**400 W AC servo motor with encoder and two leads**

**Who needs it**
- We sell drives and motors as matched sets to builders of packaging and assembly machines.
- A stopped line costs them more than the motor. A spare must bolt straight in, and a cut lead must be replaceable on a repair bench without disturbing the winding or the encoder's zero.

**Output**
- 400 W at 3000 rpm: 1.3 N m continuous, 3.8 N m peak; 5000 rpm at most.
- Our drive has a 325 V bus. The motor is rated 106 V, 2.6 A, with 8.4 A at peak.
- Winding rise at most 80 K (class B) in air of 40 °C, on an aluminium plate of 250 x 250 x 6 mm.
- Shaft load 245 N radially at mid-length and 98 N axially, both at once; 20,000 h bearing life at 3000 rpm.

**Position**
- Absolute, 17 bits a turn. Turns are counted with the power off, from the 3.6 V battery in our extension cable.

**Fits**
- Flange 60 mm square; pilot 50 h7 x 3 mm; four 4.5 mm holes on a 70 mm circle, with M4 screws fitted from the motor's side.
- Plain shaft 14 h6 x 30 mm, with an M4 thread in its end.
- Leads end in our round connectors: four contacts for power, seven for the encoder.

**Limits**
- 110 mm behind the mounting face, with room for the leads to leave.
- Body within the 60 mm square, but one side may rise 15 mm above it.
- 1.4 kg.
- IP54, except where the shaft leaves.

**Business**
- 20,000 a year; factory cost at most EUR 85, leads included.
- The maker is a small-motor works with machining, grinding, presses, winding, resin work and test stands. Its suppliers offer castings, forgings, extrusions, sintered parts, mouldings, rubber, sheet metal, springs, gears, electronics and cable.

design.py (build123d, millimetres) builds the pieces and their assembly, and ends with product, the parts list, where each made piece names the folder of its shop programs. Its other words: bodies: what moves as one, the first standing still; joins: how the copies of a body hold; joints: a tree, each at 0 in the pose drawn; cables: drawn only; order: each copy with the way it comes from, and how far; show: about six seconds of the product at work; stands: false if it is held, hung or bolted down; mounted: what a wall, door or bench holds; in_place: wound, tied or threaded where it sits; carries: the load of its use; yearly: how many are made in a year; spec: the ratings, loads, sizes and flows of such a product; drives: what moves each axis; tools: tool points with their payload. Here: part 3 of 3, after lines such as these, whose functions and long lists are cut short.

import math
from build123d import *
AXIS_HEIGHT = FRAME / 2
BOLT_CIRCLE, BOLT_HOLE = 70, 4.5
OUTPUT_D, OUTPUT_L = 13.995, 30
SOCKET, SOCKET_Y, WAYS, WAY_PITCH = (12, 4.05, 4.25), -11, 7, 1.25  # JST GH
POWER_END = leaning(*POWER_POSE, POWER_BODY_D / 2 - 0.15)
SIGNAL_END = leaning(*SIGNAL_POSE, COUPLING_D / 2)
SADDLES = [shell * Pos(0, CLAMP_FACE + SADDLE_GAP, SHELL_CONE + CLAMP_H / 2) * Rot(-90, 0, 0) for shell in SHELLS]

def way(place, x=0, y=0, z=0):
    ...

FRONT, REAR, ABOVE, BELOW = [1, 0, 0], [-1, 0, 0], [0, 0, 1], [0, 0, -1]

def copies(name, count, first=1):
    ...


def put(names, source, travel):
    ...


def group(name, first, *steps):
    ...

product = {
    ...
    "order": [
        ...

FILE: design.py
        group("lid", "Encoder cover-1", put("Encoder cap gasket-1", ABOVE, 5), put(["Encoder grommet-1", "Encoder cord grip-1"], ABOVE, 5), put("Encoder cap-1", ABOVE, 12), put(copies("Encoder cap screw", 2), ABOVE, 20)),
        group("power end", "Power connector-1", put(copies("Power contact", 4), way(POWER_END, z=1), 40), put("Power lead sleeve-1", way(POWER_END, z=1), 20), put("Backshell-1", way(POWER_END, z=1), 50),
              put("Clamp saddle-1", way(SADDLES[0], z=1), 15), put(copies("Clamp screw", 2), way(SADDLES[0], z=1), 15)),
        # The coupling ring comes snapped on its plug, and the sleeves are shrunk onto the leads
        group("encoder end", "Encoder connector-1", {"put": ["Coupling ring-1"], "in_place": "opened"}, put(copies("Signal contact", WAYS), way(SIGNAL_END, z=1), 30), put("Encoder lead sleeve-1", way(SIGNAL_END, z=1), 20),
              put("Backshell-2", way(SIGNAL_END, z=1), 55), put("Clamp saddle-2", way(SADDLES[1], z=1), 15), put(copies("Clamp screw", 2, 3), way(SADDLES[1], z=1), 15)),
        {"put": ["Housing-1"]},
        put("@wound stator", REAR, 65),  # into the heated housing, with its lug in the keyway
        {"put": ["Potting-1"], "in_place": "poured"},  # from the rear under vacuum; a mandrel from the front forms bore and front face, and plugs shut the tapped holes
        put("@link board", REAR, 15),
        put("Shield dowel-1", REAR, 8),
        put("Rear shield-1", REAR, 10),
        put(copies("Shield screw", 4), REAR, 15),
        put("@rotor", FRONT, 90),  # as a finished unit, held between two centres; the rear one reaches through the shield
        put("Snap ring-1", REAR, 10),
        put("Wave washer-1", FRONT, 40),
        put("Front flange-1", FRONT, 50),
        put(copies("Body screw", 4), FRONT, 18),
        put("Bearing retainer-1", REAR, 10),
        put("Magnetic screen-1", REAR, 10),
        put(copies("Retainer screw", 3), REAR, 15),  # tightened to 0.15 N m, they clamp the outer ring with 0.9 kN
        put("Encoder hub-1", REAR, 10),
        put("Hub screw-1", REAR, 15),
        put("Code disc-1", REAR, 6),  # the shaft is turned under a camera and the disc nudged until its tracks run true within 0.003, or 0.8 arcmin; then its glue is cured by light
        put("Turn magnet-1", REAR, 6),
        put("Encoder frame-1", REAR, 15),
        put("@read head", REAR, 10),
        put(copies("Encoder screw", 3), REAR, 22),
        put("Cover gasket-1", REAR, 22),
        put("Encoder plug-1", ABOVE, 5),  # in the open, while the cover hangs beside it on the loop of wire
        put("@lid", REAR, 22),
        put(copies("Cover screw", 4), REAR, 28),
        put("Power cap gasket-1", ABOVE, 5),
        put("Earth tag-1", ABOVE, 5),
        put("Earth lock washer-1", ABOVE, 8),
        put("Earth screw-1", ABOVE, 10),
        put("@phase plug", ABOVE, 14),
        put(["Power grommet-1", "Power cord grip-1"], ABOVE, 10),
        put("Power cap-1", ABOVE, 12),
        put(copies("Power cap screw", 2), ABOVE, 20),
        put(["Rating label-1", "Warning label-1"], [0, -1, 0], 5),
        put("@power end", [0, -1, 0], 20),
        put("@encoder end", [1, 0, 0], 20),
        # On the test stand a second motor turns the shaft: the encoder stores its zero against the back EMF of phase U, the turn magnet's angle, and its errors against a reference encoder
        {"put": ["Cable tie-1"], "in_place": "tied"},
    ],
    "show": [{"move": {"shaft": 90}, "seconds": 0.8}, {"move": {"shaft": 180}, "seconds": 0.8}, {"move": {"shaft": -180}, "seconds": 1.4}, {"move": {"shaft": 1440}, "seconds": 3, "steady": True}],
    "carries": [{"on": ["Shaft-1"], "newtons": 245}],
    "stands": False,
    "mounted": ["Front flange-1"],
    "spec": {
        "grams": 1250,
        "volts": 106, "watts": 400, "ip": 54,  # watts at the shaft
        "mates": [["Front flange-1", f"PCD {BOLT_CIRCLE}"]],
        "loads": [{"on": "Shaft-1", "newtons": 245, "way": BELOW, "at": [OUTPUT_L / 2, 0, AXIS_HEIGHT]}, {"on": "Shaft-1", "newtons": 98, "way": REAR, "at": [OUTPUT_L, 0, AXIS_HEIGHT]},
                  {"joint": "shaft", "newton_metres": 3.8}],
    },
}
